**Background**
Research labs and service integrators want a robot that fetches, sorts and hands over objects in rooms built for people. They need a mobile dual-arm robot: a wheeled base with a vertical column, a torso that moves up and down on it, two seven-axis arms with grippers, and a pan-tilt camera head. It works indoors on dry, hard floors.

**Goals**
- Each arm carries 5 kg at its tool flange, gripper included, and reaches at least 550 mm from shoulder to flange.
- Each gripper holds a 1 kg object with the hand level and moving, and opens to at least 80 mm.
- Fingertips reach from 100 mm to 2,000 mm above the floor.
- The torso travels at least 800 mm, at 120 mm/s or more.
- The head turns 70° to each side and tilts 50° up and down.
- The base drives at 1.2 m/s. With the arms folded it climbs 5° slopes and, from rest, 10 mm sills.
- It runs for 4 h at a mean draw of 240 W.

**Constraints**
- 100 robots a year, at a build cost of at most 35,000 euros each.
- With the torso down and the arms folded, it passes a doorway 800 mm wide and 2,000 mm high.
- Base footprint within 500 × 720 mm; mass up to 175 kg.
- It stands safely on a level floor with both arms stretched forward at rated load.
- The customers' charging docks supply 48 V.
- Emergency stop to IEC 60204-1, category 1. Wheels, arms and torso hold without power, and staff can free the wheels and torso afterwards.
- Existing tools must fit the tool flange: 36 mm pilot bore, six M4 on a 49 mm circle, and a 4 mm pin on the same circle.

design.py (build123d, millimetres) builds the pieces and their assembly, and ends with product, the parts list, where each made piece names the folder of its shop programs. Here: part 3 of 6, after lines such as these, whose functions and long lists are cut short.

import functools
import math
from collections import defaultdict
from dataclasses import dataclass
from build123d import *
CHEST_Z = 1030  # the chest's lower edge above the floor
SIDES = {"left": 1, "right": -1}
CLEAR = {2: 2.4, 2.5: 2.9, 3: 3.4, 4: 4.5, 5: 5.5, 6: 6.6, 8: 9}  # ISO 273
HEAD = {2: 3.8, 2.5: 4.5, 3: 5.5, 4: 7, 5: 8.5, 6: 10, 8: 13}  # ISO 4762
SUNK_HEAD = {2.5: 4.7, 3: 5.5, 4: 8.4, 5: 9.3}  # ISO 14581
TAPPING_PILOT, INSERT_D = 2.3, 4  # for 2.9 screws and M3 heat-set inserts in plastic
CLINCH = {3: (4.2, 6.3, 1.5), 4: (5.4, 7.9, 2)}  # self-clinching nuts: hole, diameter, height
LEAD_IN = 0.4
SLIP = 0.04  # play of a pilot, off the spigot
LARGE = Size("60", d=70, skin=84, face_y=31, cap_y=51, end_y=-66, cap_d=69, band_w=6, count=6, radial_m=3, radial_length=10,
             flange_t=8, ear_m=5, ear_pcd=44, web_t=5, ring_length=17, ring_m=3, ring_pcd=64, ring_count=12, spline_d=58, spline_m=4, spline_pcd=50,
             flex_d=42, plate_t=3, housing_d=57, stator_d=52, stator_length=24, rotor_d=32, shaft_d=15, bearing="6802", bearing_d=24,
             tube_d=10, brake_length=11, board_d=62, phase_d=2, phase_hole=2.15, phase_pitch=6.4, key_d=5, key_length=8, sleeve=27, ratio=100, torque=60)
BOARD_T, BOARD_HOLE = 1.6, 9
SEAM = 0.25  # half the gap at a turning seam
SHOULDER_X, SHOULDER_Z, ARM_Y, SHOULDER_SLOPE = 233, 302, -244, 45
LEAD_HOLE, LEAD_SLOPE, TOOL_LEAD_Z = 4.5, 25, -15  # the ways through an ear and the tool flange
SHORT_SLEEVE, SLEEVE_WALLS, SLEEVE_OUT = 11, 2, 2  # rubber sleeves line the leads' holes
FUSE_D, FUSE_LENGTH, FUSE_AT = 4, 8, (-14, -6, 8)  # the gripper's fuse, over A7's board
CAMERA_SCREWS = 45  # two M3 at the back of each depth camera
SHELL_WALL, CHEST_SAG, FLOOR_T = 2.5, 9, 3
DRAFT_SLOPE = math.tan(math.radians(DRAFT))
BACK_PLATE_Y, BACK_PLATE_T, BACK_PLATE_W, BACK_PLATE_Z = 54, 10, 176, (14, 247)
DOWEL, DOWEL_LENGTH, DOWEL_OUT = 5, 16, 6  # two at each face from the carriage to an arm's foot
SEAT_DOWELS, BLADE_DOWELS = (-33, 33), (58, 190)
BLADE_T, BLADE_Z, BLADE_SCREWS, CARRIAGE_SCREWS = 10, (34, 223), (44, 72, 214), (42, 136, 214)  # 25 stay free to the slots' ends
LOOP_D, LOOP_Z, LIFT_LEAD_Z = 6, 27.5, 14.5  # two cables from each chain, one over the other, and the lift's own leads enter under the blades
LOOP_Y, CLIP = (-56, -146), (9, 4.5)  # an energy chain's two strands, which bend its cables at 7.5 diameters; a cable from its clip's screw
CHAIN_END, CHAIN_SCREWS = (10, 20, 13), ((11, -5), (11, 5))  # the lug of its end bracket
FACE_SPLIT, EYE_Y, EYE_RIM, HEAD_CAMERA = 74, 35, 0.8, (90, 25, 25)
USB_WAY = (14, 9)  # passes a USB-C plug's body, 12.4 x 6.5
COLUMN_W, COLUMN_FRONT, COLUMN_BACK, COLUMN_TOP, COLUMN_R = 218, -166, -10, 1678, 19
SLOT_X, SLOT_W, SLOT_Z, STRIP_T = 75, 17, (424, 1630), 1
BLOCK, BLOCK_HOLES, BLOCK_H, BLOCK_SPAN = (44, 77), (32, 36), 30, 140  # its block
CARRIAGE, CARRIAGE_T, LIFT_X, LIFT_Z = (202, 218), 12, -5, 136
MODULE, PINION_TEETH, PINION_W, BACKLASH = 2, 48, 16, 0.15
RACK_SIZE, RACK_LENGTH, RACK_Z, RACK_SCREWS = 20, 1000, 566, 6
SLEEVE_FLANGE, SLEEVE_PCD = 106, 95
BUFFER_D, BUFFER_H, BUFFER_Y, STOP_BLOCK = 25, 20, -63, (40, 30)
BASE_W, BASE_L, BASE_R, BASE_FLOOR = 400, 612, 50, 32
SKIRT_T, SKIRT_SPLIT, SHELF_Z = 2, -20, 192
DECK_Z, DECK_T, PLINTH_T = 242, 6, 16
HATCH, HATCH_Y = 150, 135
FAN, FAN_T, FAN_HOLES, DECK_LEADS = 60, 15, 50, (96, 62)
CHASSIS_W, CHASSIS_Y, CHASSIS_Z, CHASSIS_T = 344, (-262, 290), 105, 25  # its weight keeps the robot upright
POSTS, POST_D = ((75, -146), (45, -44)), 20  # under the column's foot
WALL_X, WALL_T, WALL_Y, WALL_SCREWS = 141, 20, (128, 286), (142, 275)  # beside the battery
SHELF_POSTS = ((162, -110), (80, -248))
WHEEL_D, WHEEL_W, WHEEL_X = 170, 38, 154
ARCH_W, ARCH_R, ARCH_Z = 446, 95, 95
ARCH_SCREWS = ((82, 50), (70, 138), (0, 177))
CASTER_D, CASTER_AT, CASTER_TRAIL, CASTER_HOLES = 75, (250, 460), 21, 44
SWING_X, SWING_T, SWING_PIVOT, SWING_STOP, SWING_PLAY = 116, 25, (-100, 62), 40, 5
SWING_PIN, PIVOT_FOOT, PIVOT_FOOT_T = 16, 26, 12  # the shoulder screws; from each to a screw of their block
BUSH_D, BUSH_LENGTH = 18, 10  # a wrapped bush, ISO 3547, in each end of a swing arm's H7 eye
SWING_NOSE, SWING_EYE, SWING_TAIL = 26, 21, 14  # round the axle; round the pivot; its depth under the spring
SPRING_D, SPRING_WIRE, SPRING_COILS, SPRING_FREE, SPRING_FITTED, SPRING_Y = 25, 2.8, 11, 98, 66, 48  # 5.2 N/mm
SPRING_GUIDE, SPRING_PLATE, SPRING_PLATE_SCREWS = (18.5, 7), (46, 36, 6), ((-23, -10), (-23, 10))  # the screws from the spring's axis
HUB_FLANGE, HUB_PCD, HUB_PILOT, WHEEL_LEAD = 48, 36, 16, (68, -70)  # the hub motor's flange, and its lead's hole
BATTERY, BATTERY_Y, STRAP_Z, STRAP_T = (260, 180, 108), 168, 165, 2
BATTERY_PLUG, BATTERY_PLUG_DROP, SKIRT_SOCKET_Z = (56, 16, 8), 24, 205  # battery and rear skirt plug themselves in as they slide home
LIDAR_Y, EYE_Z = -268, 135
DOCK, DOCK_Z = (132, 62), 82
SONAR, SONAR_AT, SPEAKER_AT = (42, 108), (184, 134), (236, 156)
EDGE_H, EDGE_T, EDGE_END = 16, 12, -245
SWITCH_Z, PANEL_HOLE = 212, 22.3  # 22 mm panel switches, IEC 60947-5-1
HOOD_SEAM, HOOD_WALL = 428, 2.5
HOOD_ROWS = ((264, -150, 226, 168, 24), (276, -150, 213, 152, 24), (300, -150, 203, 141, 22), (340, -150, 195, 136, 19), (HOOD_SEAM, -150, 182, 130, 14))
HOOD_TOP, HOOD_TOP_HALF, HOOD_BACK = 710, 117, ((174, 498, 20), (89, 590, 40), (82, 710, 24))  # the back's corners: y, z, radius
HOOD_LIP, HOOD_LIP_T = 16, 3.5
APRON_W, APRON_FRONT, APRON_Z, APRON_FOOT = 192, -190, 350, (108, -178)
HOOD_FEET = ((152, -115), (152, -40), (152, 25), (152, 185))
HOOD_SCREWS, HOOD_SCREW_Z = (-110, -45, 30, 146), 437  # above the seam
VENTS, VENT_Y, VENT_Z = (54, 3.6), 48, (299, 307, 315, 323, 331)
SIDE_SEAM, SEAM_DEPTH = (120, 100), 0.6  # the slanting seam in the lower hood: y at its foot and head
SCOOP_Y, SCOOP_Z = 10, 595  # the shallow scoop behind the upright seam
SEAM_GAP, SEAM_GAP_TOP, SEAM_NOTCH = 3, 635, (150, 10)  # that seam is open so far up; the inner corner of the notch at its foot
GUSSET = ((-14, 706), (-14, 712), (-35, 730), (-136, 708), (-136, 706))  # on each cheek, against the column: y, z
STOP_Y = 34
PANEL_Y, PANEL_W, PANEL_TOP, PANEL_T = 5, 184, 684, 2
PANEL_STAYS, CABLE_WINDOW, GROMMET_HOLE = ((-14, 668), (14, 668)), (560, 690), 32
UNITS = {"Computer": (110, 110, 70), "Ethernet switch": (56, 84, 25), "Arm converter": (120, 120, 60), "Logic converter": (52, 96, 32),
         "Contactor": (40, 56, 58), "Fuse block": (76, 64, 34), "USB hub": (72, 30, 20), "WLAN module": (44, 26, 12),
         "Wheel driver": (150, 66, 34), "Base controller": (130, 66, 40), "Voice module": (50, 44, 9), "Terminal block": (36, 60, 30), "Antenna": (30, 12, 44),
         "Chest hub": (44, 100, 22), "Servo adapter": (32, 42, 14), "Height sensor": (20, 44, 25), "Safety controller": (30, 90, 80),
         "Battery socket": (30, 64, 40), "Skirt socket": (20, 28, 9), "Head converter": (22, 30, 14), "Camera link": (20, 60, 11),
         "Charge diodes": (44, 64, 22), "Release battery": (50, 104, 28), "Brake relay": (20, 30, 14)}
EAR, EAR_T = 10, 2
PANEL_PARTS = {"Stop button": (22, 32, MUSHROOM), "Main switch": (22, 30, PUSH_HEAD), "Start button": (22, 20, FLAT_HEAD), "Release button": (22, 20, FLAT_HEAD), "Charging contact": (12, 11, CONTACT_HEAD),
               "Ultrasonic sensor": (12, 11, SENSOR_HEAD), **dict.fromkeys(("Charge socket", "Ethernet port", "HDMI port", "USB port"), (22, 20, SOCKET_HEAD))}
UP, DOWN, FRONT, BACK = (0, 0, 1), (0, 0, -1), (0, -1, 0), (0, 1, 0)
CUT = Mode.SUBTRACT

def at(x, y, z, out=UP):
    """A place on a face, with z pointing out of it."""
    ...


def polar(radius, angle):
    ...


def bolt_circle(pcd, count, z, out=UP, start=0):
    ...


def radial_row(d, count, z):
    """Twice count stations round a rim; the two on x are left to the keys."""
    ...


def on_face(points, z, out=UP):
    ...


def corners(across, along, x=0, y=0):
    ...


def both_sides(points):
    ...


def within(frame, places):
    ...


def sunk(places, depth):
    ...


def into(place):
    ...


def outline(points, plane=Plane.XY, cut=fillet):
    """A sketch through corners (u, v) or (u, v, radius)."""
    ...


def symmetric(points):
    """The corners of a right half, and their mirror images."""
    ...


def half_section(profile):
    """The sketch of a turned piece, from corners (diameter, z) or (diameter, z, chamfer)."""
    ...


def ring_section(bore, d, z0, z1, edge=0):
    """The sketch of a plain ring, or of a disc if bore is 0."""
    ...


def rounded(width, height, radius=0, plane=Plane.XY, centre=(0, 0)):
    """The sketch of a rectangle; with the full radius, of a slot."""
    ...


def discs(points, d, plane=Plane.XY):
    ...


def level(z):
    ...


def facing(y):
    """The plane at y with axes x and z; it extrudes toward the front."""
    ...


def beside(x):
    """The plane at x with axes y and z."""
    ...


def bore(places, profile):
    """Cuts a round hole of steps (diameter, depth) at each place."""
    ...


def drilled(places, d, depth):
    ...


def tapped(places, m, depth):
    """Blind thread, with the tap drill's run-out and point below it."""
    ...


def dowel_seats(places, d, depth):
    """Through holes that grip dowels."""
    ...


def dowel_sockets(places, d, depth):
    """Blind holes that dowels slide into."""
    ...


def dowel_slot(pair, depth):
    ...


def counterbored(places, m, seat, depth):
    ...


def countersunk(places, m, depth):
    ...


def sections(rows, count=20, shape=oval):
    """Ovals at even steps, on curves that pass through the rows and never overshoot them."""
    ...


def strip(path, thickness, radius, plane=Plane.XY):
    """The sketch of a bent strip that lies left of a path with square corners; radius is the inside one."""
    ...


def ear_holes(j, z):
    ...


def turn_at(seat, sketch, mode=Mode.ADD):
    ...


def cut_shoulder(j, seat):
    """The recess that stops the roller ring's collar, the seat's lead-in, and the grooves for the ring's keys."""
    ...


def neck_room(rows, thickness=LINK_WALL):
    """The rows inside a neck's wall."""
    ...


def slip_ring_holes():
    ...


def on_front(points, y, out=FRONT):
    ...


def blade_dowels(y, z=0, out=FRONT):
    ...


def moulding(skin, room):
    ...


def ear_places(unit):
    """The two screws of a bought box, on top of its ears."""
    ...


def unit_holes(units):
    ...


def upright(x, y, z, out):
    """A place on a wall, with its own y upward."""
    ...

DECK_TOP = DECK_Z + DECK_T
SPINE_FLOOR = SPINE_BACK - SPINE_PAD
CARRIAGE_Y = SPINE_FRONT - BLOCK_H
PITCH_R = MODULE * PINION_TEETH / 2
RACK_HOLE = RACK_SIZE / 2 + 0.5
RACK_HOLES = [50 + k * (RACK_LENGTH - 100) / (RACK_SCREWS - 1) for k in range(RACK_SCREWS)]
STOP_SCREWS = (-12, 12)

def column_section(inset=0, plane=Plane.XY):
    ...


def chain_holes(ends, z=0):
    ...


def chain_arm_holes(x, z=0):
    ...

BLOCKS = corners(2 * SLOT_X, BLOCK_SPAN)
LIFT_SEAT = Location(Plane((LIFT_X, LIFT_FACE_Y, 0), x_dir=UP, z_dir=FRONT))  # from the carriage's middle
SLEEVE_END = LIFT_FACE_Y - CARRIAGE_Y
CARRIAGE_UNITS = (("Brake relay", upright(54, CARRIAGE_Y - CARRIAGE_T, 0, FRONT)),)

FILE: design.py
def make_carriage():
    front = CARRIAGE_Y - CARRIAGE_T
    with BuildPart() as carriage:
        extrude(rounded(*CARRIAGE, 3, facing(CARRIAGE_Y)), CARRIAGE_T)
        for z in (-80, 80):
            extrude(rounded(76, 32, 10, facing(CARRIAGE_Y), (0, z)), CARRIAGE_T, mode=CUT)
        drilled([at(LIFT_X, front, 0, FRONT)], LARGE.d, CARRIAGE_T)
        counterbored(on_front([p for x, z in BLOCKS for p in corners(*BLOCK_HOLES, x, z)], front), 5, 5.5, CARRIAGE_T)
        counterbored(within(LIFT_SEAT, bolt_circle(SLEEVE_PCD, 6, SLEEVE_END + CARRIAGE_T)), 5, 5.5, CARRIAGE_T)
        counterbored(on_front(both_sides([(SLOT_X, z - LIFT_Z) for z in CARRIAGE_SCREWS]), CARRIAGE_Y, BACK), 6, 6.5, CARRIAGE_T)
        dowel_seats(blade_dowels(front, -LIFT_Z), DOWEL, CARRIAGE_T)
        tapped(unit_holes(CARRIAGE_UNITS), 4, 6)
        for side in (1, -1):
            tapped(chain_arm_holes(side * CARRIAGE[0] / 2, -LIFT_Z), 4, 8)
    return carriage.part


BLADE_DEPTH = CARRIAGE_Y - CARRIAGE_T - (ARM_Y + BACK_PLATE_Y + BACK_PLATE_T)
BLADE_SOCKETS = [[at(0, y, z, out) for z in BLADE_DOWELS] for y, out in ((0, FRONT), (BLADE_DEPTH, BACK))]


def make_blade():
    low, high = BLADE_Z
    with BuildPart() as blade:
        extrude(rounded(BLADE_DEPTH, high - low, plane=Plane.YZ, centre=(BLADE_DEPTH / 2, (low + high) / 2)), BLADE_T / 2, both=True)
        tapped(on_front([(0, z) for z in BLADE_SCREWS], 0), 5, 11.5)
        tapped(on_front([(0, z) for z in CARRIAGE_SCREWS], BLADE_DEPTH, BACK), 6, 12.5)
        for pair in BLADE_SOCKETS:
            dowel_sockets(pair[:1], DOWEL, DOWEL_OUT + 1)
            dowel_slot(pair, DOWEL_OUT + 1)
    return blade.part


def make_lift_sleeve():
    j = LARGE
    with BuildPart() as sleeve:
        revolve(half_section([(j.d, j.seam_z + SEAM), (j.skin, j.seam_z + SEAM, 0.5), (j.skin, SLEEVE_END - 10), (SLEEVE_FLANGE, SLEEVE_END - 10, 0.5), (SLEEVE_FLANGE, SLEEVE_END, 0.5), (j.d, SLEEVE_END, 0.5)]), Axis.Z)
        countersunk(radial_row(j.skin, j.count, j.seam_z + j.row), j.radial_m, 8)
        cut_shoulder(j, Location())
        drilled(bolt_circle(SLEEVE_PCD, 6, SLEEVE_END), 5, 10)
    return sleeve.part


def tooth_flank(side):
    """Three points of the involute of a tooth that points along x, 20 degrees."""
    base = PITCH_R * math.cos(math.radians(20))
    involute = lambda r: math.tan(math.acos(base / r)) - math.acos(base / r)
    half = (math.pi * MODULE / 2 - BACKLASH) / (2 * PITCH_R) + involute(PITCH_R)
    return [(r, side * math.degrees(half - involute(r))) for r in (PITCH_R - 1.25 * MODULE, PITCH_R - 0.2 * MODULE, PITCH_R + MODULE)]

def make_pinion_blank(stock=0):
    """stock is left in the pilot for grinding."""
    j = LARGE
    with BuildPart() as blank:
        revolve(half_section([(24, -PINION_W, 0.5), (2 * (PITCH_R + MODULE), -PINION_W), (2 * (PITCH_R + MODULE), 0), (j.d + 8, 0), (j.d + 8, 2), (j.d - stock, 2, LEAD_IN + stock / 2), (j.d - stock, 0), (24, 0)]), Axis.Z)
        counterbored(ear_holes(j, -PINION_W), j.ear_m, PINION_W - j.web_t, PINION_W)
    return blank.part


def make_pinion():
    step = 360 / PINION_TEETH
    with BuildSketch() as teeth:
        with BuildLine():
            for k in range(PINION_TEETH):
                rising, falling = ([polar(r, k * step + a) for r, a in tooth_flank(side)] for side in (-1, 1))
                root, angle = tooth_flank(-1)[0]
                ThreePointArc(*rising)
                Polyline(rising[2], polar(PITCH_R + 2 * MODULE, k * step), falling[2])
                ThreePointArc(*falling)
                Line(falling[0], polar(root, (k + 1) * step + angle))
        make_face()
    with BuildPart() as pinion:
        add(make_pinion_blank())
        extrude(teeth.sketch, PINION_W + 1, both=True, mode=Mode.INTERSECT)
    return pinion.part


RACK_GAP = (CHEST_Z + LIFT_Z - RACK_Z) % (math.pi * MODULE)  # the first tooth gap


def make_rack():
    """The pitch line lies at x = 0, and the teeth point to -x."""
    pitch, slope = math.pi * MODULE, math.tan(math.radians(20))
    half = (pitch / 2 + BACKLASH) / 2
    with BuildPart() as rack:
        extrude(rounded(RACK_SIZE, RACK_SIZE, centre=(RACK_SIZE / 2 - MODULE, -RACK_SIZE / 2)), RACK_LENGTH)
        with BuildSketch(Plane.XZ), Locations(*[(0, RACK_GAP + k * pitch) for k in range(-1, round(RACK_LENGTH / pitch) + 1)]):
            Polygon(*[(x * MODULE, s * (half - x * MODULE * slope)) for x, s in ((-1.1, -1), (1.25, -1), (1.25, 1), (-1.1, 1))], align=None)
        extrude(amount=RACK_SIZE, mode=CUT)
        tapped(on_front([(RACK_HOLE, z) for z in RACK_HOLES], 0, BACK), 5, 10.5)
    return rack.part


def make_stop_block():
    reach = SPINE_FLOOR - BUFFER_Y
    with BuildPart() as block:
        extrude(outline(symmetric([(STOP_BLOCK[0] / 2, 0), (STOP_BLOCK[0] / 2, -20), (BUFFER_D / 2 + 1, -reach - BUFFER_D / 2, 8)])), STOP_BLOCK[1] / 2, both=True)
        tapped([at(0, -reach, STOP_BLOCK[1] / 2)], 6, 14)
        tapped(on_front([(x, 0) for x in STOP_SCREWS], 0, BACK), 5, 11)
    return block.part


def make_buffer():
    with BuildPart() as buffer:
        revolve(half_section([(0, -12), (6, -12), (6, 0), (BUFFER_D, 0), (BUFFER_D, BUFFER_H, 2), (0, BUFFER_H)]), Axis.Z)
    return buffer.part


# ================================================================ base; its pieces lie about the middle of the floor
CHASSIS_TOP = CHASSIS_Z + CHASSIS_T
PLINTH_TOP = DECK_TOP + PLINTH_T
CASTERS = corners(*CASTER_AT)
PIVOT_FEET = (SWING_PIVOT[0] - PIVOT_FOOT, SWING_PIVOT[0] + SWING_STOP + PIVOT_FOOT)
PIVOT_SCREWS = both_sides([(SWING_X - WALL_T / 2, y) for y in PIVOT_FEET])
SWING_ANGLE = math.degrees(SWING_PLAY / SWING_STOP)
SPRING_Z = CHASSIS_TOP - SPRING_FITTED
SPRING_TOPS = {side: Pos(s * (SWING_X + SWING_T / 2), SPRING_Y, CHASSIS_TOP) * Rot(0, 0, 90 - 90 * s) for side, s in SIDES.items()}
WALL_HOLES = both_sides([(WALL_X, y) for y in WALL_SCREWS])
BATTERY_STOPS = both_sides([(84, BATTERY_Y - (BATTERY[1] + BUFFER_D) / 2 + 0.5)])
CHASSIS_UNITS = (("Wheel driver", Pos(0, 19, CHASSIS_TOP)), ("Base controller", Pos(0, -195, CHASSIS_TOP)),
                 ("Charge diodes", Pos(118, -110, CHASSIS_TOP)), ("Release battery", Pos(-116, -114, CHASSIS_TOP)))
SHELF_UNITS = (("Antenna", upright(-176, SKIRT_SPLIT - SKIRT_T, SWITCH_Z + 6, FRONT)),)
PANEL_UNITS = tuple((unit, upright(x, PANEL_Y + PANEL_T, z, BACK)) for unit, x, z in (
    ("Arm converter", -34, 340), ("Logic converter", 64, 340), ("Contactor", -68, 455), ("Contactor", -20, 455), ("Fuse block", 52, 454),
    ("Computer", -36, 562), ("Ethernet switch", 62, 552), ("USB hub", 56, 640), ("WLAN module", -62, 654)))
DECK_UNITS = (("Safety controller", Pos(-97, 144, DECK_TOP)), ("Contactor", Pos(97, 144, DECK_TOP)))
BATTERY_SOCKET = ("Battery socket", Pos(0, BATTERY_Y - (BATTERY[1] + UNITS["Battery socket"][0]) / 2 - 2, DECK_Z) * Rot(180, 0, 90))
SKIRT_SOCKET = ("Skirt socket", upright(WALL_X, WALL_Y[1], SKIRT_SOCKET_Z, BACK))
PANEL_FEET = both_sides([(80, PANEL_Y + 22)])
HATCH_SCREWS = [(x, HATCH_Y + y) for x, y in (polar(HATCH / 2 - 8, a) for a in (0, 90, 180, 270))] + corners(HATCH - 16, HATCH - 16, 0, HATCH_Y)
TAB, TAB_REACH = 40, 22
# Tabs at the skirts' upper edges: x, y, outward.
FRONT_TABS = [*[(s * BASE_W / 2, y, (s, 0, 0)) for s in (1, -1) for y in (-120, -215)], *[(x, -BASE_L / 2, FRONT) for x in (-100, 100)]]
REAR_TABS = [*[(s * BASE_W / 2, y, (s, 0, 0)) for s in (1, -1) for y in (15, 225)], *[(x, BASE_L / 2, BACK) for x in (-70, 70)]]
CHARGE_SOCKET = upright(160, SKIRT_SPLIT - SKIRT_T, SWITCH_Z + 8, FRONT)
MAIN_SWITCH, BASE_STOP = upright(BASE_W / 2, 110, SWITCH_Z, (1, 0, 0)), upright(0, BASE_L / 2, SWITCH_Z, BACK)
DOCK_AT, EYE_AT = upright(0, -BASE_L / 2 + SKIRT_T, DOCK_Z, FRONT), upright(0, -BASE_L / 2, EYE_Z, FRONT)
SONARS = [upright(s * (BASE_W / 2 - SKIRT_T), *SONAR_AT, (s, 0, 0)) for s in (1, -1)]
LIDAR_SCREWS, EDGE_LEAD = corners(52, 52), at(60, -BASE_L / 2, BASE_FLOOR + EDGE_H / 2, FRONT)

LIGHT_H, LIGHT_W, LAMP_LENGTH = 7, 6, 8
LAMPS = on_front(both_sides([(BASE_W / 2 - BASE_R - 5, SHELF_Z - SKIRT_T - LIGHT_H / 2)]), LIGHT_W - BASE_L / 2, BACK)
REAR_LAMPS = [at(s * (BASE_W / 2 - LIGHT_W), BASE_L / 2 - BASE_R - 5, DECK_Z - LIGHT_H / 2, (-s, 0, 0)) for s in (1, -1)]


def tab_screws(tabs):
    return [(x - out[0] * (TAB_REACH - 8), y - out[1] * (TAB_REACH - 8)) for x, y, out in tabs]


def make_chassis():
    front, rear = CHASSIS_Y
    with BuildPart() as plate:
        with BuildSketch(level(CHASSIS_Z)):
            with Locations((0, (front + rear) / 2)):
                RectangleRounded(CHASSIS_W, rear - front, 12)
            with Locations(*both_sides([(WHEEL_X + 42, 0)])):
                RectangleRounded(100, WHEEL_D + 14, 6, mode=CUT)
            with Locations(*both_sides([(SWING_X + SWING_T, 0)])):
                RectangleRounded(2 * SWING_T + 18, HUB_PCD + 16, 6, mode=CUT)
            start, end = -SWING_NOSE - 20, SPRING_Y + SPRING_D / 2 + 3
            with Locations(*both_sides([(SWING_X + SWING_T, (start + end) / 2)])):
                RectangleRounded(2 * SWING_T + 4, end - start, 6, mode=CUT)
            with Locations((0, front)):
                RectangleRounded(110, 36, 8, mode=CUT)
        extrude(amount=CHASSIS_T)
        drilled(on_face(both_sides(POSTS) + WALL_HOLES, CHASSIS_TOP), CLEAR[8], CHASSIS_T)
        drilled(on_face(both_sides([WHEEL_LEAD]), CHASSIS_TOP), 5 + SLEEVE_WALLS, CHASSIS_T)
        tapped(on_face(PIVOT_SCREWS, CHASSIS_Z, DOWN), 8, 14)
        tapped(on_face([p for x, y in CASTERS for p in corners(CASTER_HOLES, CASTER_HOLES, x, y)], CHASSIS_Z, DOWN), 6, 9)
        tapped(on_face(BATTERY_STOPS, CHASSIS_TOP) + [top * hole for top in SPRING_TOPS.values() for hole in on_face(SPRING_PLATE_SCREWS, 0)], 6, 14)
        tapped(unit_holes(CHASSIS_UNITS) + on_face(both_sides(SHELF_POSTS), CHASSIS_TOP), 4, 7.5)
    return plate.part


def make_side_wall():
    """Carries the deck's rear and guides the battery; air and screw tips have room in its notch."""
    front, rear = WALL_Y
    with BuildPart() as wall:
        extrude(outline([(front, CHASSIS_TOP), (rear, CHASSIS_TOP), (rear, DECK_Z), (front, DECK_Z)], Plane.YZ), WALL_T / 2, both=True)
        extrude(rounded(rear - front - 60, 24, 6, Plane.YZ, ((front + rear) / 2, DECK_Z)), WALL_T / 2, both=True, mode=CUT)
        tapped([at(0, y, z, out) for y in WALL_SCREWS for z, out in ((DECK_Z, UP), (CHASSIS_TOP, DOWN))], 8, 13)
        tapped([at(0, rear, STRAP_Z, BACK)], 5, 8)
        tapped(within(Pos(-WALL_X), unit_holes([SKIRT_SOCKET])), 4, 5)
    return wall.part


def make_deck_post():
    length = DECK_Z - CHASSIS_TOP
    with BuildPart() as post:
        revolve(ring_section(0, POST_D, 0, length, 0.5), Axis.Z)
        tapped([at(0, 0, length), at(0, 0, 0, DOWN)], 8, 13)
    return post.part


def make_deck():
    with BuildPart() as deck:
        extrude(rounded(BASE_W, BASE_L, BASE_R, level(DECK_Z)), DECK_T)
        extrude(rounded(HATCH - 32, HATCH - 32, 8, level(DECK_Z), (0, HATCH_Y)), DECK_T, mode=CUT)
        drilled(on_face(both_sides(POSTS) + WALL_HOLES, DECK_TOP), CLEAR[8], DECK_T)
        drilled(on_face(both_sides([DECK_LEADS]), DECK_TOP), GROMMET_HOLE, DECK_T)
        drilled(unit_holes([*DECK_UNITS, BATTERY_SOCKET]), 4, DECK_T)
        countersunk(on_face(tab_screws(REAR_TABS), DECK_TOP), 4, DECK_T)
        drilled(on_face(HATCH_SCREWS + PANEL_FEET + both_sides((*HOOD_FEET, APRON_FOOT)), DECK_TOP), 4, DECK_T)
    return deck.part


def fan_holes(z):
    return on_face(corners(FAN_HOLES, FAN_HOLES, 0, HATCH_Y), z)


def make_hatch():
    with BuildPart() as hatch:
        extrude(rounded(HATCH, HATCH, 8, centre=(0, HATCH_Y)), PANEL_T)
        drilled(on_face(HATCH_SCREWS, PANEL_T), CLEAR[4], PANEL_T)
        drilled([at(0, HATCH_Y, PANEL_T)], FAN - 3, PANEL_T)
        drilled(fan_holes(PANEL_T), CLINCH[4][0], PANEL_T)
    return hatch.part


def make_fan():
    """Blows the base's cool air up into the hood"""
    with BuildPart() as fan:
        with BuildSketch(), Locations((0, HATCH_Y)):
            RectangleRounded(FAN, FAN, 4)
            Circle(FAN / 2 - 1.5, mode=CUT)
            Circle(13)
            for angle in (45, -45):
                Rectangle(FAN, 3, rotation=angle)
        extrude(amount=FAN_T)
        drilled(fan_holes(FAN_T), CLEAR[4], FAN_T)
    return fan.part


def make_grommet(d, wall):
    lip = round(1.2 * d)
    with BuildPart() as grommet:
        revolve(half_section([(d - 6, -2, 1), (lip, -2, 1), (lip, 0), (d, 0), (d, wall), (lip, wall), (lip, wall + 2, 1), (d - 6, wall + 2, 1)]), Axis.Z)
    return grommet.part


def make_battery_strap():
    """Presses the battery against two rubber stops; without it, the battery slides out to the rear."""
    end, leg, foot, face = WALL_X + WALL_T / 2, WALL_X - WALL_T / 2 - 3, WALL_Y[1], BATTERY_Y + BATTERY[1] / 2
    with BuildPart() as strap:
        extrude(strip([(-end, foot), (-leg, foot), (-leg, face), (leg, face), (leg, foot), (end, foot)], STRAP_T, STRAP_T, level(STRAP_Z)), 15, both=True)
        drilled(on_front(both_sides([(WALL_X, STRAP_Z)]), foot), CLEAR[5], STRAP_T)
    return strap.part


def make_battery():
    width, length, height = BATTERY
    with BuildPart() as battery:
        extrude(rounded(width, length, 6), height)
        extrude(rounded(*BATTERY_PLUG[:2], 3, facing(-length / 2), (0, height - BATTERY_PLUG_DROP)), BATTERY_PLUG[2])
    return battery.part


def make_battery_socket():
    width, height, depth = BATTERY_PLUG
    drop = DECK_Z - CHASSIS_TOP - BATTERY[2] + BATTERY_PLUG_DROP
    with BuildPart() as socket:
        add(make_unit("Battery socket"))
        extrude(rounded(width + 3, height + 3, 4, beside(-UNITS["Battery socket"][0] / 2), (0, drop)), depth - 2, taper=10, mode=CUT)
    return socket.part


def make_skirt_socket():
    width, length, height = UNITS["Skirt socket"]
    with BuildPart() as socket:
        add(make_unit("Skirt socket"))
        extrude(rounded(width - 4, length - 4, 2, level(height)), -6, taper=10, mode=CUT)
    return socket.part


def make_skirt_plug():
    """Stands where it is plugged into its socket; its back is bonded to the skirt."""
    width, length, height = UNITS["Skirt socket"]
    with BuildPart() as plug:
        extrude(rounded(width - 2, length + EAR, 3, level(height)), BASE_L / 2 - SKIRT_T - WALL_Y[1] - height)
        extrude(rounded(width - 5, length - 5, 2, level(height)), -5.5, taper=10)
    return plug.part


SWING_HALF = SWING_T / 2 - 0.1


def swing_pins(x):
    y, z = SWING_PIVOT
    return [at(x, y + reach, z, (1, 0, 0)) for reach in (0, SWING_STOP)]


def make_pivot_block():
    middle, half, foot = sum(PIVOT_FEET) / 2, SWING_STOP / 2, CHASSIS_Z - PIVOT_FOOT_T
    side = symmetric([(half + 16, SWING_PIVOT[1] - 16, 8), (half + 16, foot, 2), (half + PIVOT_FOOT + 10, foot, 2), (half + PIVOT_FOOT + 10, CHASSIS_Z)])
    with BuildPart() as block:
        extrude(outline([(middle + y, *rest) for y, *rest in side], Plane.YZ), WALL_T / 2, both=True)
        drilled(swing_pins(WALL_T / 2), 12, WALL_T)
        drilled([at(0, y, CHASSIS_Z) for y in PIVOT_FEET], CLEAR[8], PIVOT_FOOT_T)
    return block.part


def hub_holes(z):
    return bolt_circle(HUB_PCD, 4, z, DOWN, 45)


def make_swing_arm():
    """Swings in two bushes on one shoulder screw; a second one in the wide hole stops it both ways. The spring stands on its tail."""
    (y, z), axle, half, nose = SWING_PIVOT, WHEEL_D / 2, SWING_HALF, SWING_NOSE
    hub, eye, end = upright(-half, 0, axle, (1, 0, 0)), SWING_EYE, SPRING_Y + SPRING_D / 2 + 2
    with BuildPart() as arm:
        extrude(outline([(y - eye, z - eye, 16), (-nose, z - eye, 20), (end, SPRING_Z - SWING_TAIL, 4), (end, SPRING_Z), (nose, SPRING_Z, 5.5),
                         (nose, axle + nose, 16), (4 - nose, axle + nose, 12), (-nose - 20, z + eye, 12), (y - eye, z + eye, 16)], Plane.YZ), half, both=True)
        pivot, stop = swing_pins(half)
        drilled([pivot], BUSH_D, SWING_T)
        drilled([stop], SWING_PIN + 2 * SWING_PLAY, SWING_T)
        drilled([into(hub)], HUB_PILOT, SWING_T)
        drilled(within(hub, hub_holes(0)), CLEAR[6], SWING_T)
        tapped([at(0, SPRING_Y, SPRING_Z)], 4, 7)
    return arm.part


def make_wheel_spring():
    with BuildPart() as spring:
        revolve(ring_section(SPRING_D - 2 * SPRING_WIRE, SPRING_D, 0, SPRING_FITTED), Axis.Z)
    return spring.part


def make_spring_guide():
    """Stands in each end of a wheel's spring."""
    d, height = SPRING_GUIDE
    with BuildPart() as guide:
        revolve(half_section([(CLEAR[4], 0), (d, 0), (d, height, 2), (CLEAR[4], height)]), Axis.Z)
    return guide.part


def make_spring_plate():
    """Reaches over the chassis' window, and takes the spring's upper end."""
    length, width, t = SPRING_PLATE
    with BuildPart() as plate:
        extrude(rounded(length, width, 4, centre=((SPRING_D - length) / 2 + 2, 0)), t)
        drilled(on_face(SPRING_PLATE_SCREWS, t), CLEAR[6], t)
        drilled([at(0, 0, t)], 4, t)
    return plate.part


def make_shoulder_screw():
    shoulder = SWING_PIN - SLIP
    with BuildPart() as screw:
        revolve(half_section([(0, -SWING_T - 18), (12, -SWING_T - 18, 0.8), (12, -SWING_T), (shoulder, -SWING_T), (shoulder, 0), (24, 0), (24, 11, 0.8), (0, 11)]), Axis.Z)
        extrude(hexagon(8, 11), -5.6, mode=CUT)
    return screw.part


HUB_GAP = WHEEL_X - SWING_X - SWING_T + 0.1


def make_hub_stator():
    """z runs outward from the wheel's inner side."""
    pilot = HUB_PILOT - SLIP
    with BuildPart() as stator:
        revolve(half_section([(0, -HUB_GAP - 20), (pilot, -HUB_GAP - 20, 1), (pilot, -HUB_GAP), (HUB_FLANGE, -HUB_GAP), (HUB_FLANGE, -1), (22, -1), (22, 4), (116, 4), (116, WHEEL_W - 4), (0, WHEEL_W - 4)]), Axis.Z)
        drilled(hub_holes(-HUB_GAP), 6, HUB_GAP)
    return stator.part


def make_hub_wheel():
    with BuildPart() as wheel:
        revolve(outline([(11.05, 1), (64, 1), (64, 0), (WHEEL_D / 2, 0, 7), (WHEEL_D / 2, WHEEL_W, 7), (64, WHEEL_W), (64, WHEEL_W - 1), (0, WHEEL_W - 1),
                         (0, WHEEL_W - 3.9), (58.5, WHEEL_W - 3.9), (58.5, 3.9), (11.05, 3.9)], Plane.XZ), Axis.Z)
    return wheel.part


def make_caster_plate():
    with BuildPart() as plate:
        extrude(rounded(CASTER_HOLES + 14, CASTER_HOLES + 14, 6), -5)
        revolve(half_section([(0, 0), (36, 0), (36, -10), (12, -10), (12, -15.2), (20, -15.2), (20, -17), (0, -17)]), Axis.Z)
        drilled(on_face(corners(CASTER_HOLES, CASTER_HOLES), 0), CLEAR[6], 5)
    return plate.part


CASTER_DROP = CASTER_D / 2 - CHASSIS_Z


def make_caster_fork():
    with BuildPart() as fork:
        revolve(ring_section(0, 40, -24, -10.1, 1), Axis.Z)
        extrude(outline([(-17, -22), (17, -22), (CASTER_TRAIL + 16, CASTER_DROP - 12, 10), (CASTER_TRAIL - 12, CASTER_DROP - 12, 10)], Plane.YZ), 6, both=True)
        turn_at(at(0, CASTER_TRAIL, CASTER_DROP, (1, 0, 0)), ring_section(0, 10.1, -7, 7), CUT)
        revolve(half_section([(0, -10), (12.1, -10), (12.1, -15.1), (20.2, -15.1), (20.2, -17.2), (0, -17.2)]), Axis.Z, mode=CUT)
    return fork.part


def make_caster_wheel():
    """Twin wheels on one axle."""
    half = [(5, 6.2), (CASTER_D / 2, 6.2, 3), (CASTER_D / 2, 26, 5), (27, 26), (25, 23), (0, 23)]
    with BuildPart() as wheel:
        revolve(outline([*half, *[(r, -z, *rest) for r, z, *rest in reversed(half)]], Plane.XZ), Axis.Z)
    return wheel.part


def arch_section(radius, x, floor=BASE_FLOOR):
    with BuildSketch(beside(x)) as sketch:
        with BuildLine():
            Polyline((-radius, ARCH_Z), (-radius, floor), (radius, floor), (radius, ARCH_Z))
            ThreePointArc((radius, ARCH_Z), (0, ARCH_Z + radius), (-radius, ARCH_Z))
        make_face()
    return sketch.sketch


def arch_holes(side, spots=ARCH_SCREWS):
    return [at(side * (BASE_W / 2 - SKIRT_T), y, z, (-side, 0, 0)) for y, z in spots]


def skirt(edge, end, top, tabs):
    half = math.copysign(BASE_W / 2, end)
    with BuildPart() as wall:
        extrude(strip([(half, edge), (half, end), (-half, end), (-half, edge)], SKIRT_T, BASE_R - SKIRT_T, level(BASE_FLOOR)), top - BASE_FLOOR, UP)
        for x, y, out in tabs:
            place = upright(x, y, top, out)
            extrude(place * rounded(TAB + 5, 12), -SKIRT_T, mode=CUT)
            extrude(place * strip([(0, -TAB_REACH), (0, 0), (-6, 0)], SKIRT_T, SKIRT_T, Plane.YZ), TAB / 2, both=True)
        extrude(arch_section(ARCH_R - 21, 0), BASE_W, both=True, mode=CUT)
        drilled(on_face(tab_screws(tabs), top), CLINCH[4][0], SKIRT_T)
    return wall.part


def bezel_holes(size):
    return on_face(both_sides([(size[0] / 2 + 7, 0)]), 0)


def light_zone(side, end, top):
    """The corner of a skirt that a light guide fills; end is -1 in front and 1 behind."""
    return rounded(BASE_R + 20, BASE_R + 20, plane=level(top), centre=(side * (BASE_W - BASE_R) / 2, end * (BASE_L - BASE_R) / 2))


def make_front_skirt():
    with BuildPart() as wall:
        add(skirt(SKIRT_SPLIT - 0.3, -BASE_L / 2, SHELF_Z - SKIRT_T, FRONT_TABS))
        extrude(DOCK_AT * rounded(*DOCK, 2), SKIRT_T, mode=CUT)
        extrude(EYE_AT * rounded(HEAD_CAMERA[0] + 1, HEAD_CAMERA[1] + 1, (HEAD_CAMERA[1] + 1) / 2), -SKIRT_T, mode=CUT)
        drilled(sunk(within(DOCK_AT, bezel_holes(DOCK)), -SKIRT_T), CLEAR[3], SKIRT_T)
        drilled([EDGE_LEAD], LEAD_HOLE, SKIRT_T)
        for side in (1, -1):
            extrude(light_zone(side, -1, SHELF_Z - SKIRT_T), -LIGHT_H, mode=CUT)
    return wall.part


def make_rear_skirt():
    """Slides off to the rear with both wheel arches, and opens the way to battery, wheels and wheel driver."""
    with BuildPart() as wall:
        add(skirt(SKIRT_SPLIT + 0.3, BASE_L / 2, DECK_Z, REAR_TABS))
        for side, place in zip((1, -1), SONARS):
            extrude(light_zone(side, 1, DECK_Z), -LIGHT_H, mode=CUT)
            extrude(place * rounded(*SONAR, 2), SKIRT_T, mode=CUT)
            drilled(sunk(within(place, bezel_holes(SONAR)), -SKIRT_T), CLEAR[3], SKIRT_T)
            grille = [at(0, 0, 0), *bolt_circle(13, 6, 0), *bolt_circle(26, 12, 0)]
            drilled(within(upright(side * BASE_W / 2, *SPEAKER_AT, (side, 0, 0)), grille), 4, SKIRT_T)
        drilled([MAIN_SWITCH, BASE_STOP], PANEL_HOLE, SKIRT_T)
        drilled(arch_holes(1) + arch_holes(-1), CLEAR[3], SKIRT_T)
    return wall.part


def make_corner_light():
    reach = BASE_R + 9.7
    with BuildPart() as light:
        extrude(strip([(-reach, 0), (0, 0), (0, reach)], LIGHT_W, BASE_R - LIGHT_W), LIGHT_H, UP)
    return light.part


def make_shelf():
    """The lid of the base's lower front, with the bulkhead behind the lidar's gap."""
    under = SHELF_Z - SKIRT_T
    with BuildPart() as shelf:
        extrude(strip([(-BASE_L / 2, under), (SKIRT_SPLIT, under), (SKIRT_SPLIT, DECK_Z - 0.5)], SKIRT_T, SKIRT_T, Plane.YZ), BASE_W / 2, both=True)
        fillet(shelf.edges().filter_by(Axis.Z).group_by(Axis.Y)[0], BASE_R)
        drilled(on_face(tab_screws(FRONT_TABS) + both_sides(SHELF_POSTS), SHELF_Z), CLEAR[4], SKIRT_T)
        drilled(on_face(both_sides(POSTS), SHELF_Z), POST_D + 2, SKIRT_T)
        drilled(on_face([(x, LIDAR_Y + y) for x, y in LIDAR_SCREWS], SHELF_Z), CLINCH[3][0], SKIRT_T)
        drilled([at(0, LIDAR_Y + 10, SHELF_Z)], 14, SKIRT_T)
        drilled([CHARGE_SOCKET], PANEL_HOLE, SKIRT_T)
        drilled(unit_holes(SHELF_UNITS), CLINCH[4][0], SKIRT_T)
        drilled([SHELF_UNITS[0][1]], 7, SKIRT_T)
    return shelf.part


def make_wheel_arch():
    """Has the bosses for either side."""
    inner, outer, bosses = BASE_W / 2, ARCH_W / 2, symmetric(ARCH_SCREWS)
    with BuildPart() as room:
        loft([arch_section(ARCH_R - 3, inner, 0), arch_section(ARCH_R - 13, outer - SHELL_WALL, 0)], ruled=True)
        extrude(discs(bosses, 9, beside(inner)), outer - inner, mode=CUT)
    with BuildPart() as arch:
        loft([arch_section(ARCH_R, inner), arch_section(ARCH_R - 11, outer)], ruled=True)
        add(room.part, mode=CUT)
        drilled(sunk(arch_holes(1, bosses), SKIRT_T), TAPPING_PILOT, 10)
    return arch.part


def bezel(size, floor, depth):
    """A funnel behind a window of the skirt, with two screw bosses."""
    with BuildPart() as funnel:
        loft([rounded(size[0] + 6, size[1] + 6, 4), rounded(floor[0] + 5, floor[1] + 5, 4, level(-depth - SHELL_WALL))], ruled=True)
        extrude(rounded(size[0] + 24, 10, 5), -9)
        loft([rounded(*size, 2), rounded(*floor, 2, level(-depth))], ruled=True, mode=CUT)
        drilled(bezel_holes(size), TAPPING_PILOT, 9)
    return funnel.part


DOCK_DEPTH, DOCK_PINS, SONAR_DEPTH, SONAR_EYES, SENSOR_HOLE = 34, ((-22, 0), (22, 0)), 12, ((0, 2), (0, 30)), 12.3
EYE_DEPTH = HEAD_CAMERA[2] - SKIRT_T


def make_dock_bezel():
    """Holds the charging contacts, and above them the base's depth camera."""
    eye = EYE_Z - DOCK_Z
    with BuildPart() as dock:
        add(bezel(DOCK, (76, 36), DOCK_DEPTH))
        extrude(rounded(64, eye - 13, 2, level(-EYE_DEPTH), (0, (eye + 33) / 2)), -3)
        drilled(on_face(both_sides([(CAMERA_SCREWS / 2, eye)]), -EYE_DEPTH), CLEAR[3], 3)
        drilled([at(0, eye, -EYE_DEPTH)], USB_WAY[0], 3)
        drilled(on_face(DOCK_PINS, -DOCK_DEPTH), SENSOR_HOLE, SHELL_WALL)
    return dock.part


def make_sonar_bezel():
    with BuildPart() as sonar:
        add(bezel(SONAR, (20, 86), SONAR_DEPTH))
        drilled(on_face(SONAR_EYES, -SONAR_DEPTH), SENSOR_HOLE, SHELL_WALL)
    return sonar.part


def make_contact_edge():
    x, y = BASE_W / 2 + EDGE_T, -BASE_L / 2 - EDGE_T
    with BuildPart() as edge:
        extrude(strip([(-x, EDGE_END), (-x, y), (x, y), (x, EDGE_END)], EDGE_T, BASE_R), EDGE_H, UP)
        fillet([e for e in edge.edges() if e.length > EDGE_T + 5 and (e.center().Y < y + 1 or e.geom_type == GeomType.CIRCLE and e.radius > BASE_R + 1)], 6)
    return edge.part


def make_lidar():
    with BuildPart() as lidar:
        extrude(rounded(62, 62, 4), 3)
        revolve(half_section([(0, 0), (56, 0), (56, 14), (52, 15), (47, 46, 2), (0, 46)]), Axis.Z)
        drilled(on_face(LIDAR_SCREWS, 3), CLEAR[3], 3)
    return lidar.part


def make_panel_part(piece):
    """A bought switch, socket or sensor with a threaded barrel."""
    thread, behind, head = PANEL_PARTS[piece]
    with BuildPart() as part:
        revolve(half_section([(0, -behind), (thread - 2, -behind), (thread - 2, -9), (thread, -9), (thread, 0), *head, (0, head[-1][1])]), Axis.Z)
    return part.part


# ================================================================ control box and hood
def make_control_panel():
    with BuildPart() as panel:
        extrude(strip([(PANEL_Y, PANEL_TOP), (PANEL_Y, DECK_TOP), (PANEL_Y + 36, DECK_TOP)], PANEL_T, PANEL_T, Plane.YZ), PANEL_W / 2, both=True)
        drilled(unit_holes(PANEL_UNITS), CLINCH[4][0], PANEL_T)
        drilled(on_face(PANEL_FEET, DECK_TOP + PANEL_T), CLEAR[4], PANEL_T)
        drilled(on_front(PANEL_STAYS, PANEL_Y), CLEAR[4], PANEL_T)
    return panel.part


def make_unit(unit):
    """A bought box with two ears; the large ones have fins."""
    width, length, height = UNITS[unit]
    with BuildPart() as box:
        extrude(rounded(width, length, 3), height)
        extrude(rounded(width - 10, length + 2 * EAR, 3), EAR_T)
        drilled(ear_places(unit), CLEAR[4], EAR_T)
        if length > 90 and "battery" not in unit:
            with BuildSketch(level(height)), GridLocations(8, 0, width // 8 - 1, 1):
                Rectangle(5, length)
            extrude(amount=-10, mode=CUT)
    return box.part


def hood_section(z, y0, y1, half, radius):
    return rounded(2 * half, y1 - y0, radius, level(z), (0, (y0 + y1) / 2))


HOOD_FOOT_T, HOOD_LEAN = 3, (HOOD_ROWS[-1][3] - HOOD_TOP_HALF) / (HOOD_TOP - HOOD_SEAM)


def hood_screws(spots):
    return [at(s * (HOOD_TOP_HALF + HOOD_LEAN * (HOOD_TOP - HOOD_SCREW_Z)), y, HOOD_SCREW_Z, (s, 0, HOOD_LEAN)) for s in (1, -1) for y in spots]


def plinth():
    """A plate over the deck, open under the hood."""
    with BuildPart() as tray:
        extrude(rounded(BASE_W, BASE_L, BASE_R), PLINTH_T)
        extrude(outline(symmetric([(98, COLUMN_FRONT - 2, 8), (98, -150, 6), (118, -143, 8), (118, HATCH_Y + HATCH / 2 + 2, 10)])), PLINTH_T, UP, mode=CUT)
        extrude(column_section(-1), PLINTH_T, mode=CUT)
        drilled(on_face(both_sides((*HOOD_FEET, APRON_FOOT)), PLINTH_T), CLEAR[4], PLINTH_T)
        drilled(on_face(WALL_HOLES, 0, DOWN), 16, 6)
        drilled(on_face(tab_screws(REAR_TABS), PLINTH_T), 9, PLINTH_T)  # over the rear skirt's screws
    return tray.part


def make_front_plinth():
    with BuildPart() as half:
        add(plinth())
        split(bisect_by=facing(COLUMN_BACK - 0.2), keep=Keep.TOP)
    return half.part


def make_rear_plinth():
    with BuildPart() as half:
        add(plinth())
        split(bisect_by=facing(COLUMN_BACK + 0.2), keep=Keep.BOTTOM)
    return half.part


def hood_seam(z, gap=0):
    """The upright seam behind the column, leaning back by the draft."""
    return Plane((0, COLUMN_BACK + 0.3 - gap, z), z_dir=(0, 1, -DRAFT_SLOPE))


def hood_lip(inset, start, end):
    _, y0, y1, half, radius = HOOD_ROWS[-1]
    lean = (y1 - HOOD_BACK[0][0]) / (HOOD_BACK[0][1] - HOOD_SEAM)
    return [hood_section(HOOD_SEAM + z, y0 + inset, y1 - inset - lean * z, half - inset - HOOD_LEAN * z, radius - inset) for z in (start, end)]


def seam_section(side, z, y0, y1, half, radius):
    """A notch with a long rear flank, which leaves the mould."""
    foot, head = SIDE_SEAM
    y = foot + (head - foot) * (z - PLINTH_TOP) / (HOOD_SEAM - PLINTH_TOP)
    return outline([(side * (half + out), y + back) for out, back in ((-SEAM_DEPTH, 0), (SEAM_DEPTH, 0), (SEAM_DEPTH, 5))], level(z))


@functools.cache
def lower_hood_forms():
    *walls, (top, *rim) = [(z, y0, y1, half, radius - HOOD_WALL) for z, y0, y1, half, radius in neck_room(HOOD_ROWS, HOOD_WALL)]
    (x, rear), front = SEAM_NOTCH, COLUMN_BACK - SEAM_GAP + 1
    with BuildPart() as skin:
        loft(sections(HOOD_ROWS, 10, hood_section))
        for side in (1, -1):
            loft(sections(HOOD_ROWS, 10, functools.partial(seam_section, side)), mode=CUT)
            notch = [(side * x, front), (side * (x + 30), front), (side * (x + 30), rear), (side * x, rear, 8)]
            extrude(outline(notch[::side], level(PLINTH_TOP - 1)), 40, UP, taper=-1, mode=CUT)
        loft(hood_lip(HOOD_WALL + 0.3, -1, HOOD_LIP), ruled=True)
        bore(on_face(both_sides(HOOD_FEET), PLINTH_TOP + HOOD_FOOT_T), [(10, -40), (9, 0), (CLEAR[4], 0), (CLEAR[4], HOOD_FOOT_T)])
    with BuildPart() as room:
        loft(sections([*walls, (top - HOOD_WALL, *rim)], 10, hood_section))
        loft(hood_lip(HOOD_WALL + 0.3 + HOOD_LIP_T, -4, HOOD_LIP + 1), ruled=True)
        bore(on_face(both_sides(HOOD_FEET), PLINTH_TOP, DOWN), [(14, 0), (15, 40)])
    return skin.part, room.part


def rear_of(part, z):
    with BuildPart() as rear:
        add(part)
        split(bisect_by=hood_seam(z), keep=Keep.TOP)
    return rear.part


def beside_column(part, z):
    with BuildPart() as panel:
        add(part)
        split(bisect_by=hood_seam(z, 0.6), keep=Keep.BOTTOM)
        split(bisect_by=beside(COLUMN_W / 2 + 0.6), keep=Keep.TOP)
        extrude(rounded(BASE_W, 2 * SEAM_GAP, centre=(0, COLUMN_BACK)), SEAM_GAP_TOP, mode=CUT)
    return panel.part


def mirrored(part):
    with BuildPart() as twin:
        mirror(part, Plane.YZ)
    return twin.part


def vent_slots(side):
    with BuildPart() as slots:
        with BuildSketch(Plane(upright(side * HOOD_ROWS[-1][3], VENT_Y, 0, (side, 0, 0)))), Locations(*[(0, z) for z in VENT_Z]):
            SlotOverall(*VENTS)
        extrude(amount=18, taper=-1)
    return slots.part


@functools.cache
def lower_hood():
    with BuildPart() as hood:
        add(moulding(*lower_hood_forms()))
        add([vent_slots(1), vent_slots(-1)], mode=CUT)
        drilled(hood_screws(HOOD_SCREWS), INSERT_D, 8)
    return hood.part


def make_hood_skirt():
    return rear_of(lower_hood(), PLINTH_TOP)


def make_left_flank():
    return beside_column(lower_hood(), PLINTH_TOP)


def make_right_flank():
    return mirrored(make_left_flank())

def make_hood_apron():
    back, half = COLUMN_FRONT - 0.6, APRON_W / 2
    side = lambda wall: outline([(APRON_FRONT + wall, PLINTH_TOP), (back + 2 * wall, PLINTH_TOP), (back + 2 * wall, HOOD_SEAM), (back - 3 + 1.5 * wall, HOOD_SEAM),
                                 (back - 3 + 1.5 * wall, APRON_Z + 20 - wall, 30), (APRON_FRONT + wall, APRON_Z - wall)], Plane.YZ)
    with BuildPart() as apron:
        extrude(side(0), half, both=True)
        extrude(rounded(2 * APRON_FOOT[0] + 18, 20, 8, level(PLINTH_TOP), (0, APRON_FOOT[1])), HOOD_FOOT_T)
        extrude(side(HOOD_WALL), half - HOOD_WALL, both=True, mode=CUT)
        extrude(rounded(APRON_W - 14, 200, 58, facing(back), (0, APRON_Z + 122)), 50, mode=CUT)
        drilled(on_face(both_sides([APRON_FOOT]), PLINTH_TOP + HOOD_FOOT_T), CLEAR[4], HOOD_FOOT_T)
    return apron.part


STOP_AT = at(0, STOP_Y, HOOD_TOP)
DESK_FOOT, DESK_HEAD = (Vector(0, y, z) for y, z, _ in HOOD_BACK[:2])
DESK = Location(Plane((DESK_FOOT + DESK_HEAD) / 2, x_dir=(1, 0, 0), z_dir=(DESK_HEAD - DESK_FOOT).cross(Vector(1, 0, 0))))
DESK_PORTS, DESK_BUTTON = [DESK * Pos(x, 14, 0) for x in (-72, -36, 0, 36)], DESK * Pos(72, 14, 0)
RELEASE_BUTTONS = [DESK * Pos(x, -20, 0) for x in (36, 72)]  # for the wheels' brakes and the lift's


@functools.cache
def upper_hood_form(wall=0):
    seam, front, rear, half, radius = HOOD_ROWS[-1]
    (y, z, _), below = HOOD_BACK[0], 20
    side = outline([(front, seam - below), (rear + below * (rear - y) / (z - seam), seam - below), *HOOD_BACK, (front, HOOD_TOP, radius + 2)], Plane.YZ)
    side = offset(side, -wall) if wall else side
    with BuildPart() as form:
        extrude(side, half + 10, both=True)
        extrude(outline(symmetric([(half - wall, seam), (HOOD_TOP_HALF - wall - 10 * HOOD_LEAN, HOOD_TOP + 10)]), Plane.XZ), 2 * rear, both=True, mode=Mode.INTERSECT)
        fillet([e for e in form.edges() if abs(e.center().X) > 1 and e.center().Z > seam + 1], radius - wall)
        for s in () if wall else (1, -1):
            flank = Plane((s * HOOD_TOP_HALF, COLUMN_BACK, HOOD_TOP), x_dir=BACK, z_dir=(s, 0, HOOD_LEAN))
            width = SCOOP_Y - COLUMN_BACK - 4
            extrude(rounded(width, 2 * (HOOD_TOP - SCOOP_Z), width / 2, flank, (width / 2 + 4, 0)), -SEAM_DEPTH, mode=CUT)
    return form.part


@functools.cache
def upper_hood():
    with BuildPart() as hood:
        add(moulding(upper_hood_form(), upper_hood_form(HOOD_WALL)))
        drilled(hood_screws(HOOD_SCREWS), CLEAR[3], HOOD_WALL + 1)
        drilled([STOP_AT, DESK_BUTTON, *DESK_PORTS, *RELEASE_BUTTONS], PANEL_HOLE, HOOD_WALL + 1)
    return hood.part


def make_hood_top():
    """The fan's air leaves by the vents below it, the gap behind the column, and the column's slots."""
    return rear_of(upper_hood(), HOOD_SEAM)


def make_left_cheek():
    with BuildPart() as cheek:
        add(beside_column(upper_hood(), HOOD_SEAM))
        extrude(outline(GUSSET, beside(COLUMN_W / 2 + 0.6)), HOOD_WALL, (1, 0, 0))
    return cheek.part


def make_right_cheek():
    return mirrored(make_left_cheek())


# ================================================================ standard fasteners
def hexagon(flats, z=0):
    with BuildSketch(level(z)) as sketch:
        RegularPolygon(flats / 2, 6, major_radius=False)
    return sketch.sketch


def make_cap_screw(m, length):
    with BuildPart() as screw:
        revolve(half_section([(0, -length), (m, -length, 0.1 * m), (m, 0), (HEAD[m], 0), (HEAD[m], m), (0, m)]), Axis.Z)
        extrude(hexagon(0.8 * m, m), -0.55 * m, mode=CUT)
    return screw.part


def make_button_screw(m, length):
    head = m * (1.9 if m < 6 else 1.75)  # ISO 7380
    with BuildPart() as screw:
        revolve(half_section([(0, -length), (m, -length, 0.1 * m), (m, 0), (head, 0), (head, 0.1 * m), (1.55 * m, 0.35 * m), (0.9 * m, 0.55 * m), (0, 0.55 * m)]), Axis.Z)
        extrude(hexagon(0.62 * m, 0.55 * m), -0.33 * m, mode=CUT)
    return screw.part


def make_hex_screw(m, length):
    with BuildPart() as screw:
        revolve(half_section([(0, -length), (m, -length, 0.1 * m), (m, 0), (0, 0)]), Axis.Z)
        extrude(hexagon(HEAD[m]), round(0.65 * m))
    return screw.part


def make_clinch_nut(m):
    shank, d, height = CLINCH[m]
    with BuildPart() as nut:
        revolve(half_section([(m, -0.9), (shank, -0.9), (shank, 0), (d, 0), (d, height), (m, height)]), Axis.Z)
    return nut.part


def make_insert():
    with BuildPart() as insert:
        revolve(ring_section(3, INSERT_D, -4, 0), Axis.Z)
    return insert.part


def make_lead_sleeve(d, length):
    """Lines a hole for a lead of that diameter."""
    with BuildPart() as sleeve:
        revolve(ring_section(d + 0.4, d + SLEEVE_WALLS, -length, 0), Axis.Z)
    return sleeve.part


def make_cable_clip():
    """Its screw stands on the origin, and two cables run along y."""
    x, z = CLIP
    middle = (x, z + LOOP_D / 2)
    with BuildPart() as clip:
        extrude(outline([(-4, 0), (x, 0), (x, 2), (-4, 2)], Plane.XZ), 5, both=True)
        extrude(rounded(2 * z - 0.5, 2 * z - 0.5 + LOOP_D, z - 0.25, Plane.XZ, middle), 5, both=True)
        extrude(rounded(LOOP_D, 2 * LOOP_D, LOOP_D / 2, Plane.XZ, middle), 5, both=True, mode=CUT)
        drilled([at(0, 0, 2)], CLEAR[3], 2)
    return clip.part


def make_sunk_screw(m, length):
    with BuildPart() as screw:
        revolve(half_section([(0, -length), (m, -length), (m, (m - SUNK_HEAD[m]) / 2), (SUNK_HEAD[m] - 0.3, -0.15), (0, -0.15)]), Axis.Z)
        extrude(hexagon(0.7 * m), -0.45 * m, mode=CUT)
    return screw.part


def make_tapping_screw(m, length):
    with BuildPart() as screw:
        revolve(half_section([(0, -length), (0.6, -length), (m, 0.8 * m - length), (m, 0), (5.5, 0), (5.5, 1.4), (3.6, 2.4), (0, 2.4)]), Axis.Z)
        extrude(hexagon(2, 2.4), -1.3, mode=CUT)
    return screw.part


def make_nut(m, flats, height):
    with BuildPart() as nut:
        extrude(hexagon(flats), height)
        drilled([at(0, 0, height)], m, height)
    return nut.part


# ================================================================ where each copy goes, and in what order
PLACES, BODIES = defaultdict(list), defaultdict(list, base=[])
JOINS, JOINTS, COUPLES, LOOPS, DRIVES, STOPS, SPRINGS, TOOLS, WHEELS, CABLES, ORDER = ([] for _ in range(11))
HOME = Location()


def point(place, *offset):
    return list((place * Pos(*offset or (0, 0, 0))).position)


def toward(place, way=UP):
    return list(((place * Pos(*way)).position - place.position).normalized())


def fit(steps, piece, body, places, way=UP, travel=40, join=None, **words):
    """Puts copies of a piece on a body; each comes from the side way of its own frame. Gives their names."""
    names, by_way = [], defaultdict(list)
    for place in places if isinstance(places, list) else [places]:
        PLACES[piece].append(place)
        names.append(f"{piece}-{len(PLACES[piece])}")
        by_way[tuple(round(v, 6) for v in toward(place, way))].append(names[-1])
    BODIES[body] += names
    JOINS.extend([name, *join] for name in names if join)
    steps += [{"put": put, **({} if "path" in words else {"from": list(side), "travel": travel}), **words} for side, put in by_way.items()]
    return names if isinstance(places, list) else names[0]


def screws(steps, kind, m, length, body, places, deep=5):
    """All that go into metal are set with medium threadlocker.
    In the joints they are tightened to 70% of yield: cap screws of class 12.9, M2.5 to 1.1, M3 to 2 and M4 to 4.5 N m."""
    size = f"{'' if kind == 'Tapping' else 'M'}{m:g}x{length:g}"
    return fit(steps, f"{kind} screw {size}", body, places, travel=length + deep)


def clinch_nuts(steps, sheet, holes, m=4):
    """Behind the holes of a 2 mm sheet."""
    fit(steps, f"Clinch nut M{m}", "base", [hole * at(0, 0, -SKIRT_T, DOWN) for hole in holes], travel=4, join=(sheet, "press"))


def lead_sleeves(steps, d, length, body, wall, holes):
    fit(steps, f"Lead sleeve {d:g}x{length:g}", body, holes, travel=length + 2, join=(wall, "glue"))


def cable_clips(steps, body, places):
    fit(steps, "Cable clip", body, places, travel=10)
    screws(steps, "Button", 3, 6, body, sunk(places, -2))


def chain_ends(steps, body, places, way=UP):
    """way: the side of the lug that the screws' heads lie on."""
    fit(steps, "Chain end", body, places, way, 15)
    screws(steps, "Button", 3, 16, body, chain_holes(places, CHAIN_END[2]) if way == UP else [into(hole) for hole in chain_holes(places)])


def together(steps, count):
    """The last steps become one: the parts of a bought unit."""
    steps[-count:] = [{**steps[-count], "put": [name for step in steps[-count:] for name in step["put"]]}]


def mount(steps, name, group, way, travel):
    steps += [{"group": name, "steps": group}, {"put": ["@" + name], "from": list(way), "travel": travel}]


def joint(name, on, moves, place, way=UP, span=None, kind="hinge", **words):
    JOINTS.append({"name": name, "type": kind, "on": on, "moves": moves, "at": point(place), "axis": toward(place, way), **({"range": [round(v, 3) for v in span]} if span else {}), **words})


def ball_bearing(steps, j, place, fixed, rotor):
    """Sealed on both sides (2RS), so that the reducer's grease stays out of motor and brake."""
    outer = fit(steps, f"Bearing {j.bearing} outer", fixed, place, DOWN, 50)
    inner = fit(steps, f"Bearing {j.bearing} inner", rotor, place)
    together(steps, 2)
    return outer, inner


def keys(steps, j, body, rim, places):
    fit(steps, f"Key {j.key_d}x{j.key_length}", body, places, (1, 0, 0), 6, join=(rim, "glue"))


def tool_fuse(j):
    """It lies inside the bus lead's spare turn, and comes out with the cartridge."""
    return Pos(0, 0, j.board_z + BOARD_T) * at(*FUSE_AT, (1, 0, 0))


def slip_ring(steps, j, fixed, seat, moving, turned, board):
    """Its case turns with the tool. A stem holds its rotor to the board, so that the leads lie still in the shaft."""
    group = []
    fit(group, "Slip ring case", moving, turned)
    rotor = fit(group, "Slip ring rotor", fixed, seat)
    together(group, 2)
    stem = fit(group, "Lead stem", fixed, seat, travel=15, join=(rotor, "glue"))
    mount(steps, f"{moving} slip ring", group, toward(seat, DOWN), 70)
    screws(steps, "Button", j.ear_m, 8, moving, within(turned, slip_ring_holes()), 30)
    JOINS.append([fit(steps, "Stem holder", fixed, seat * Pos(0, 0, j.board_z), travel=8, join=(board, "glue")), stem, "glue"])
    fit(steps, "Tool fuse", fixed, seat * tool_fuse(j), travel=20)
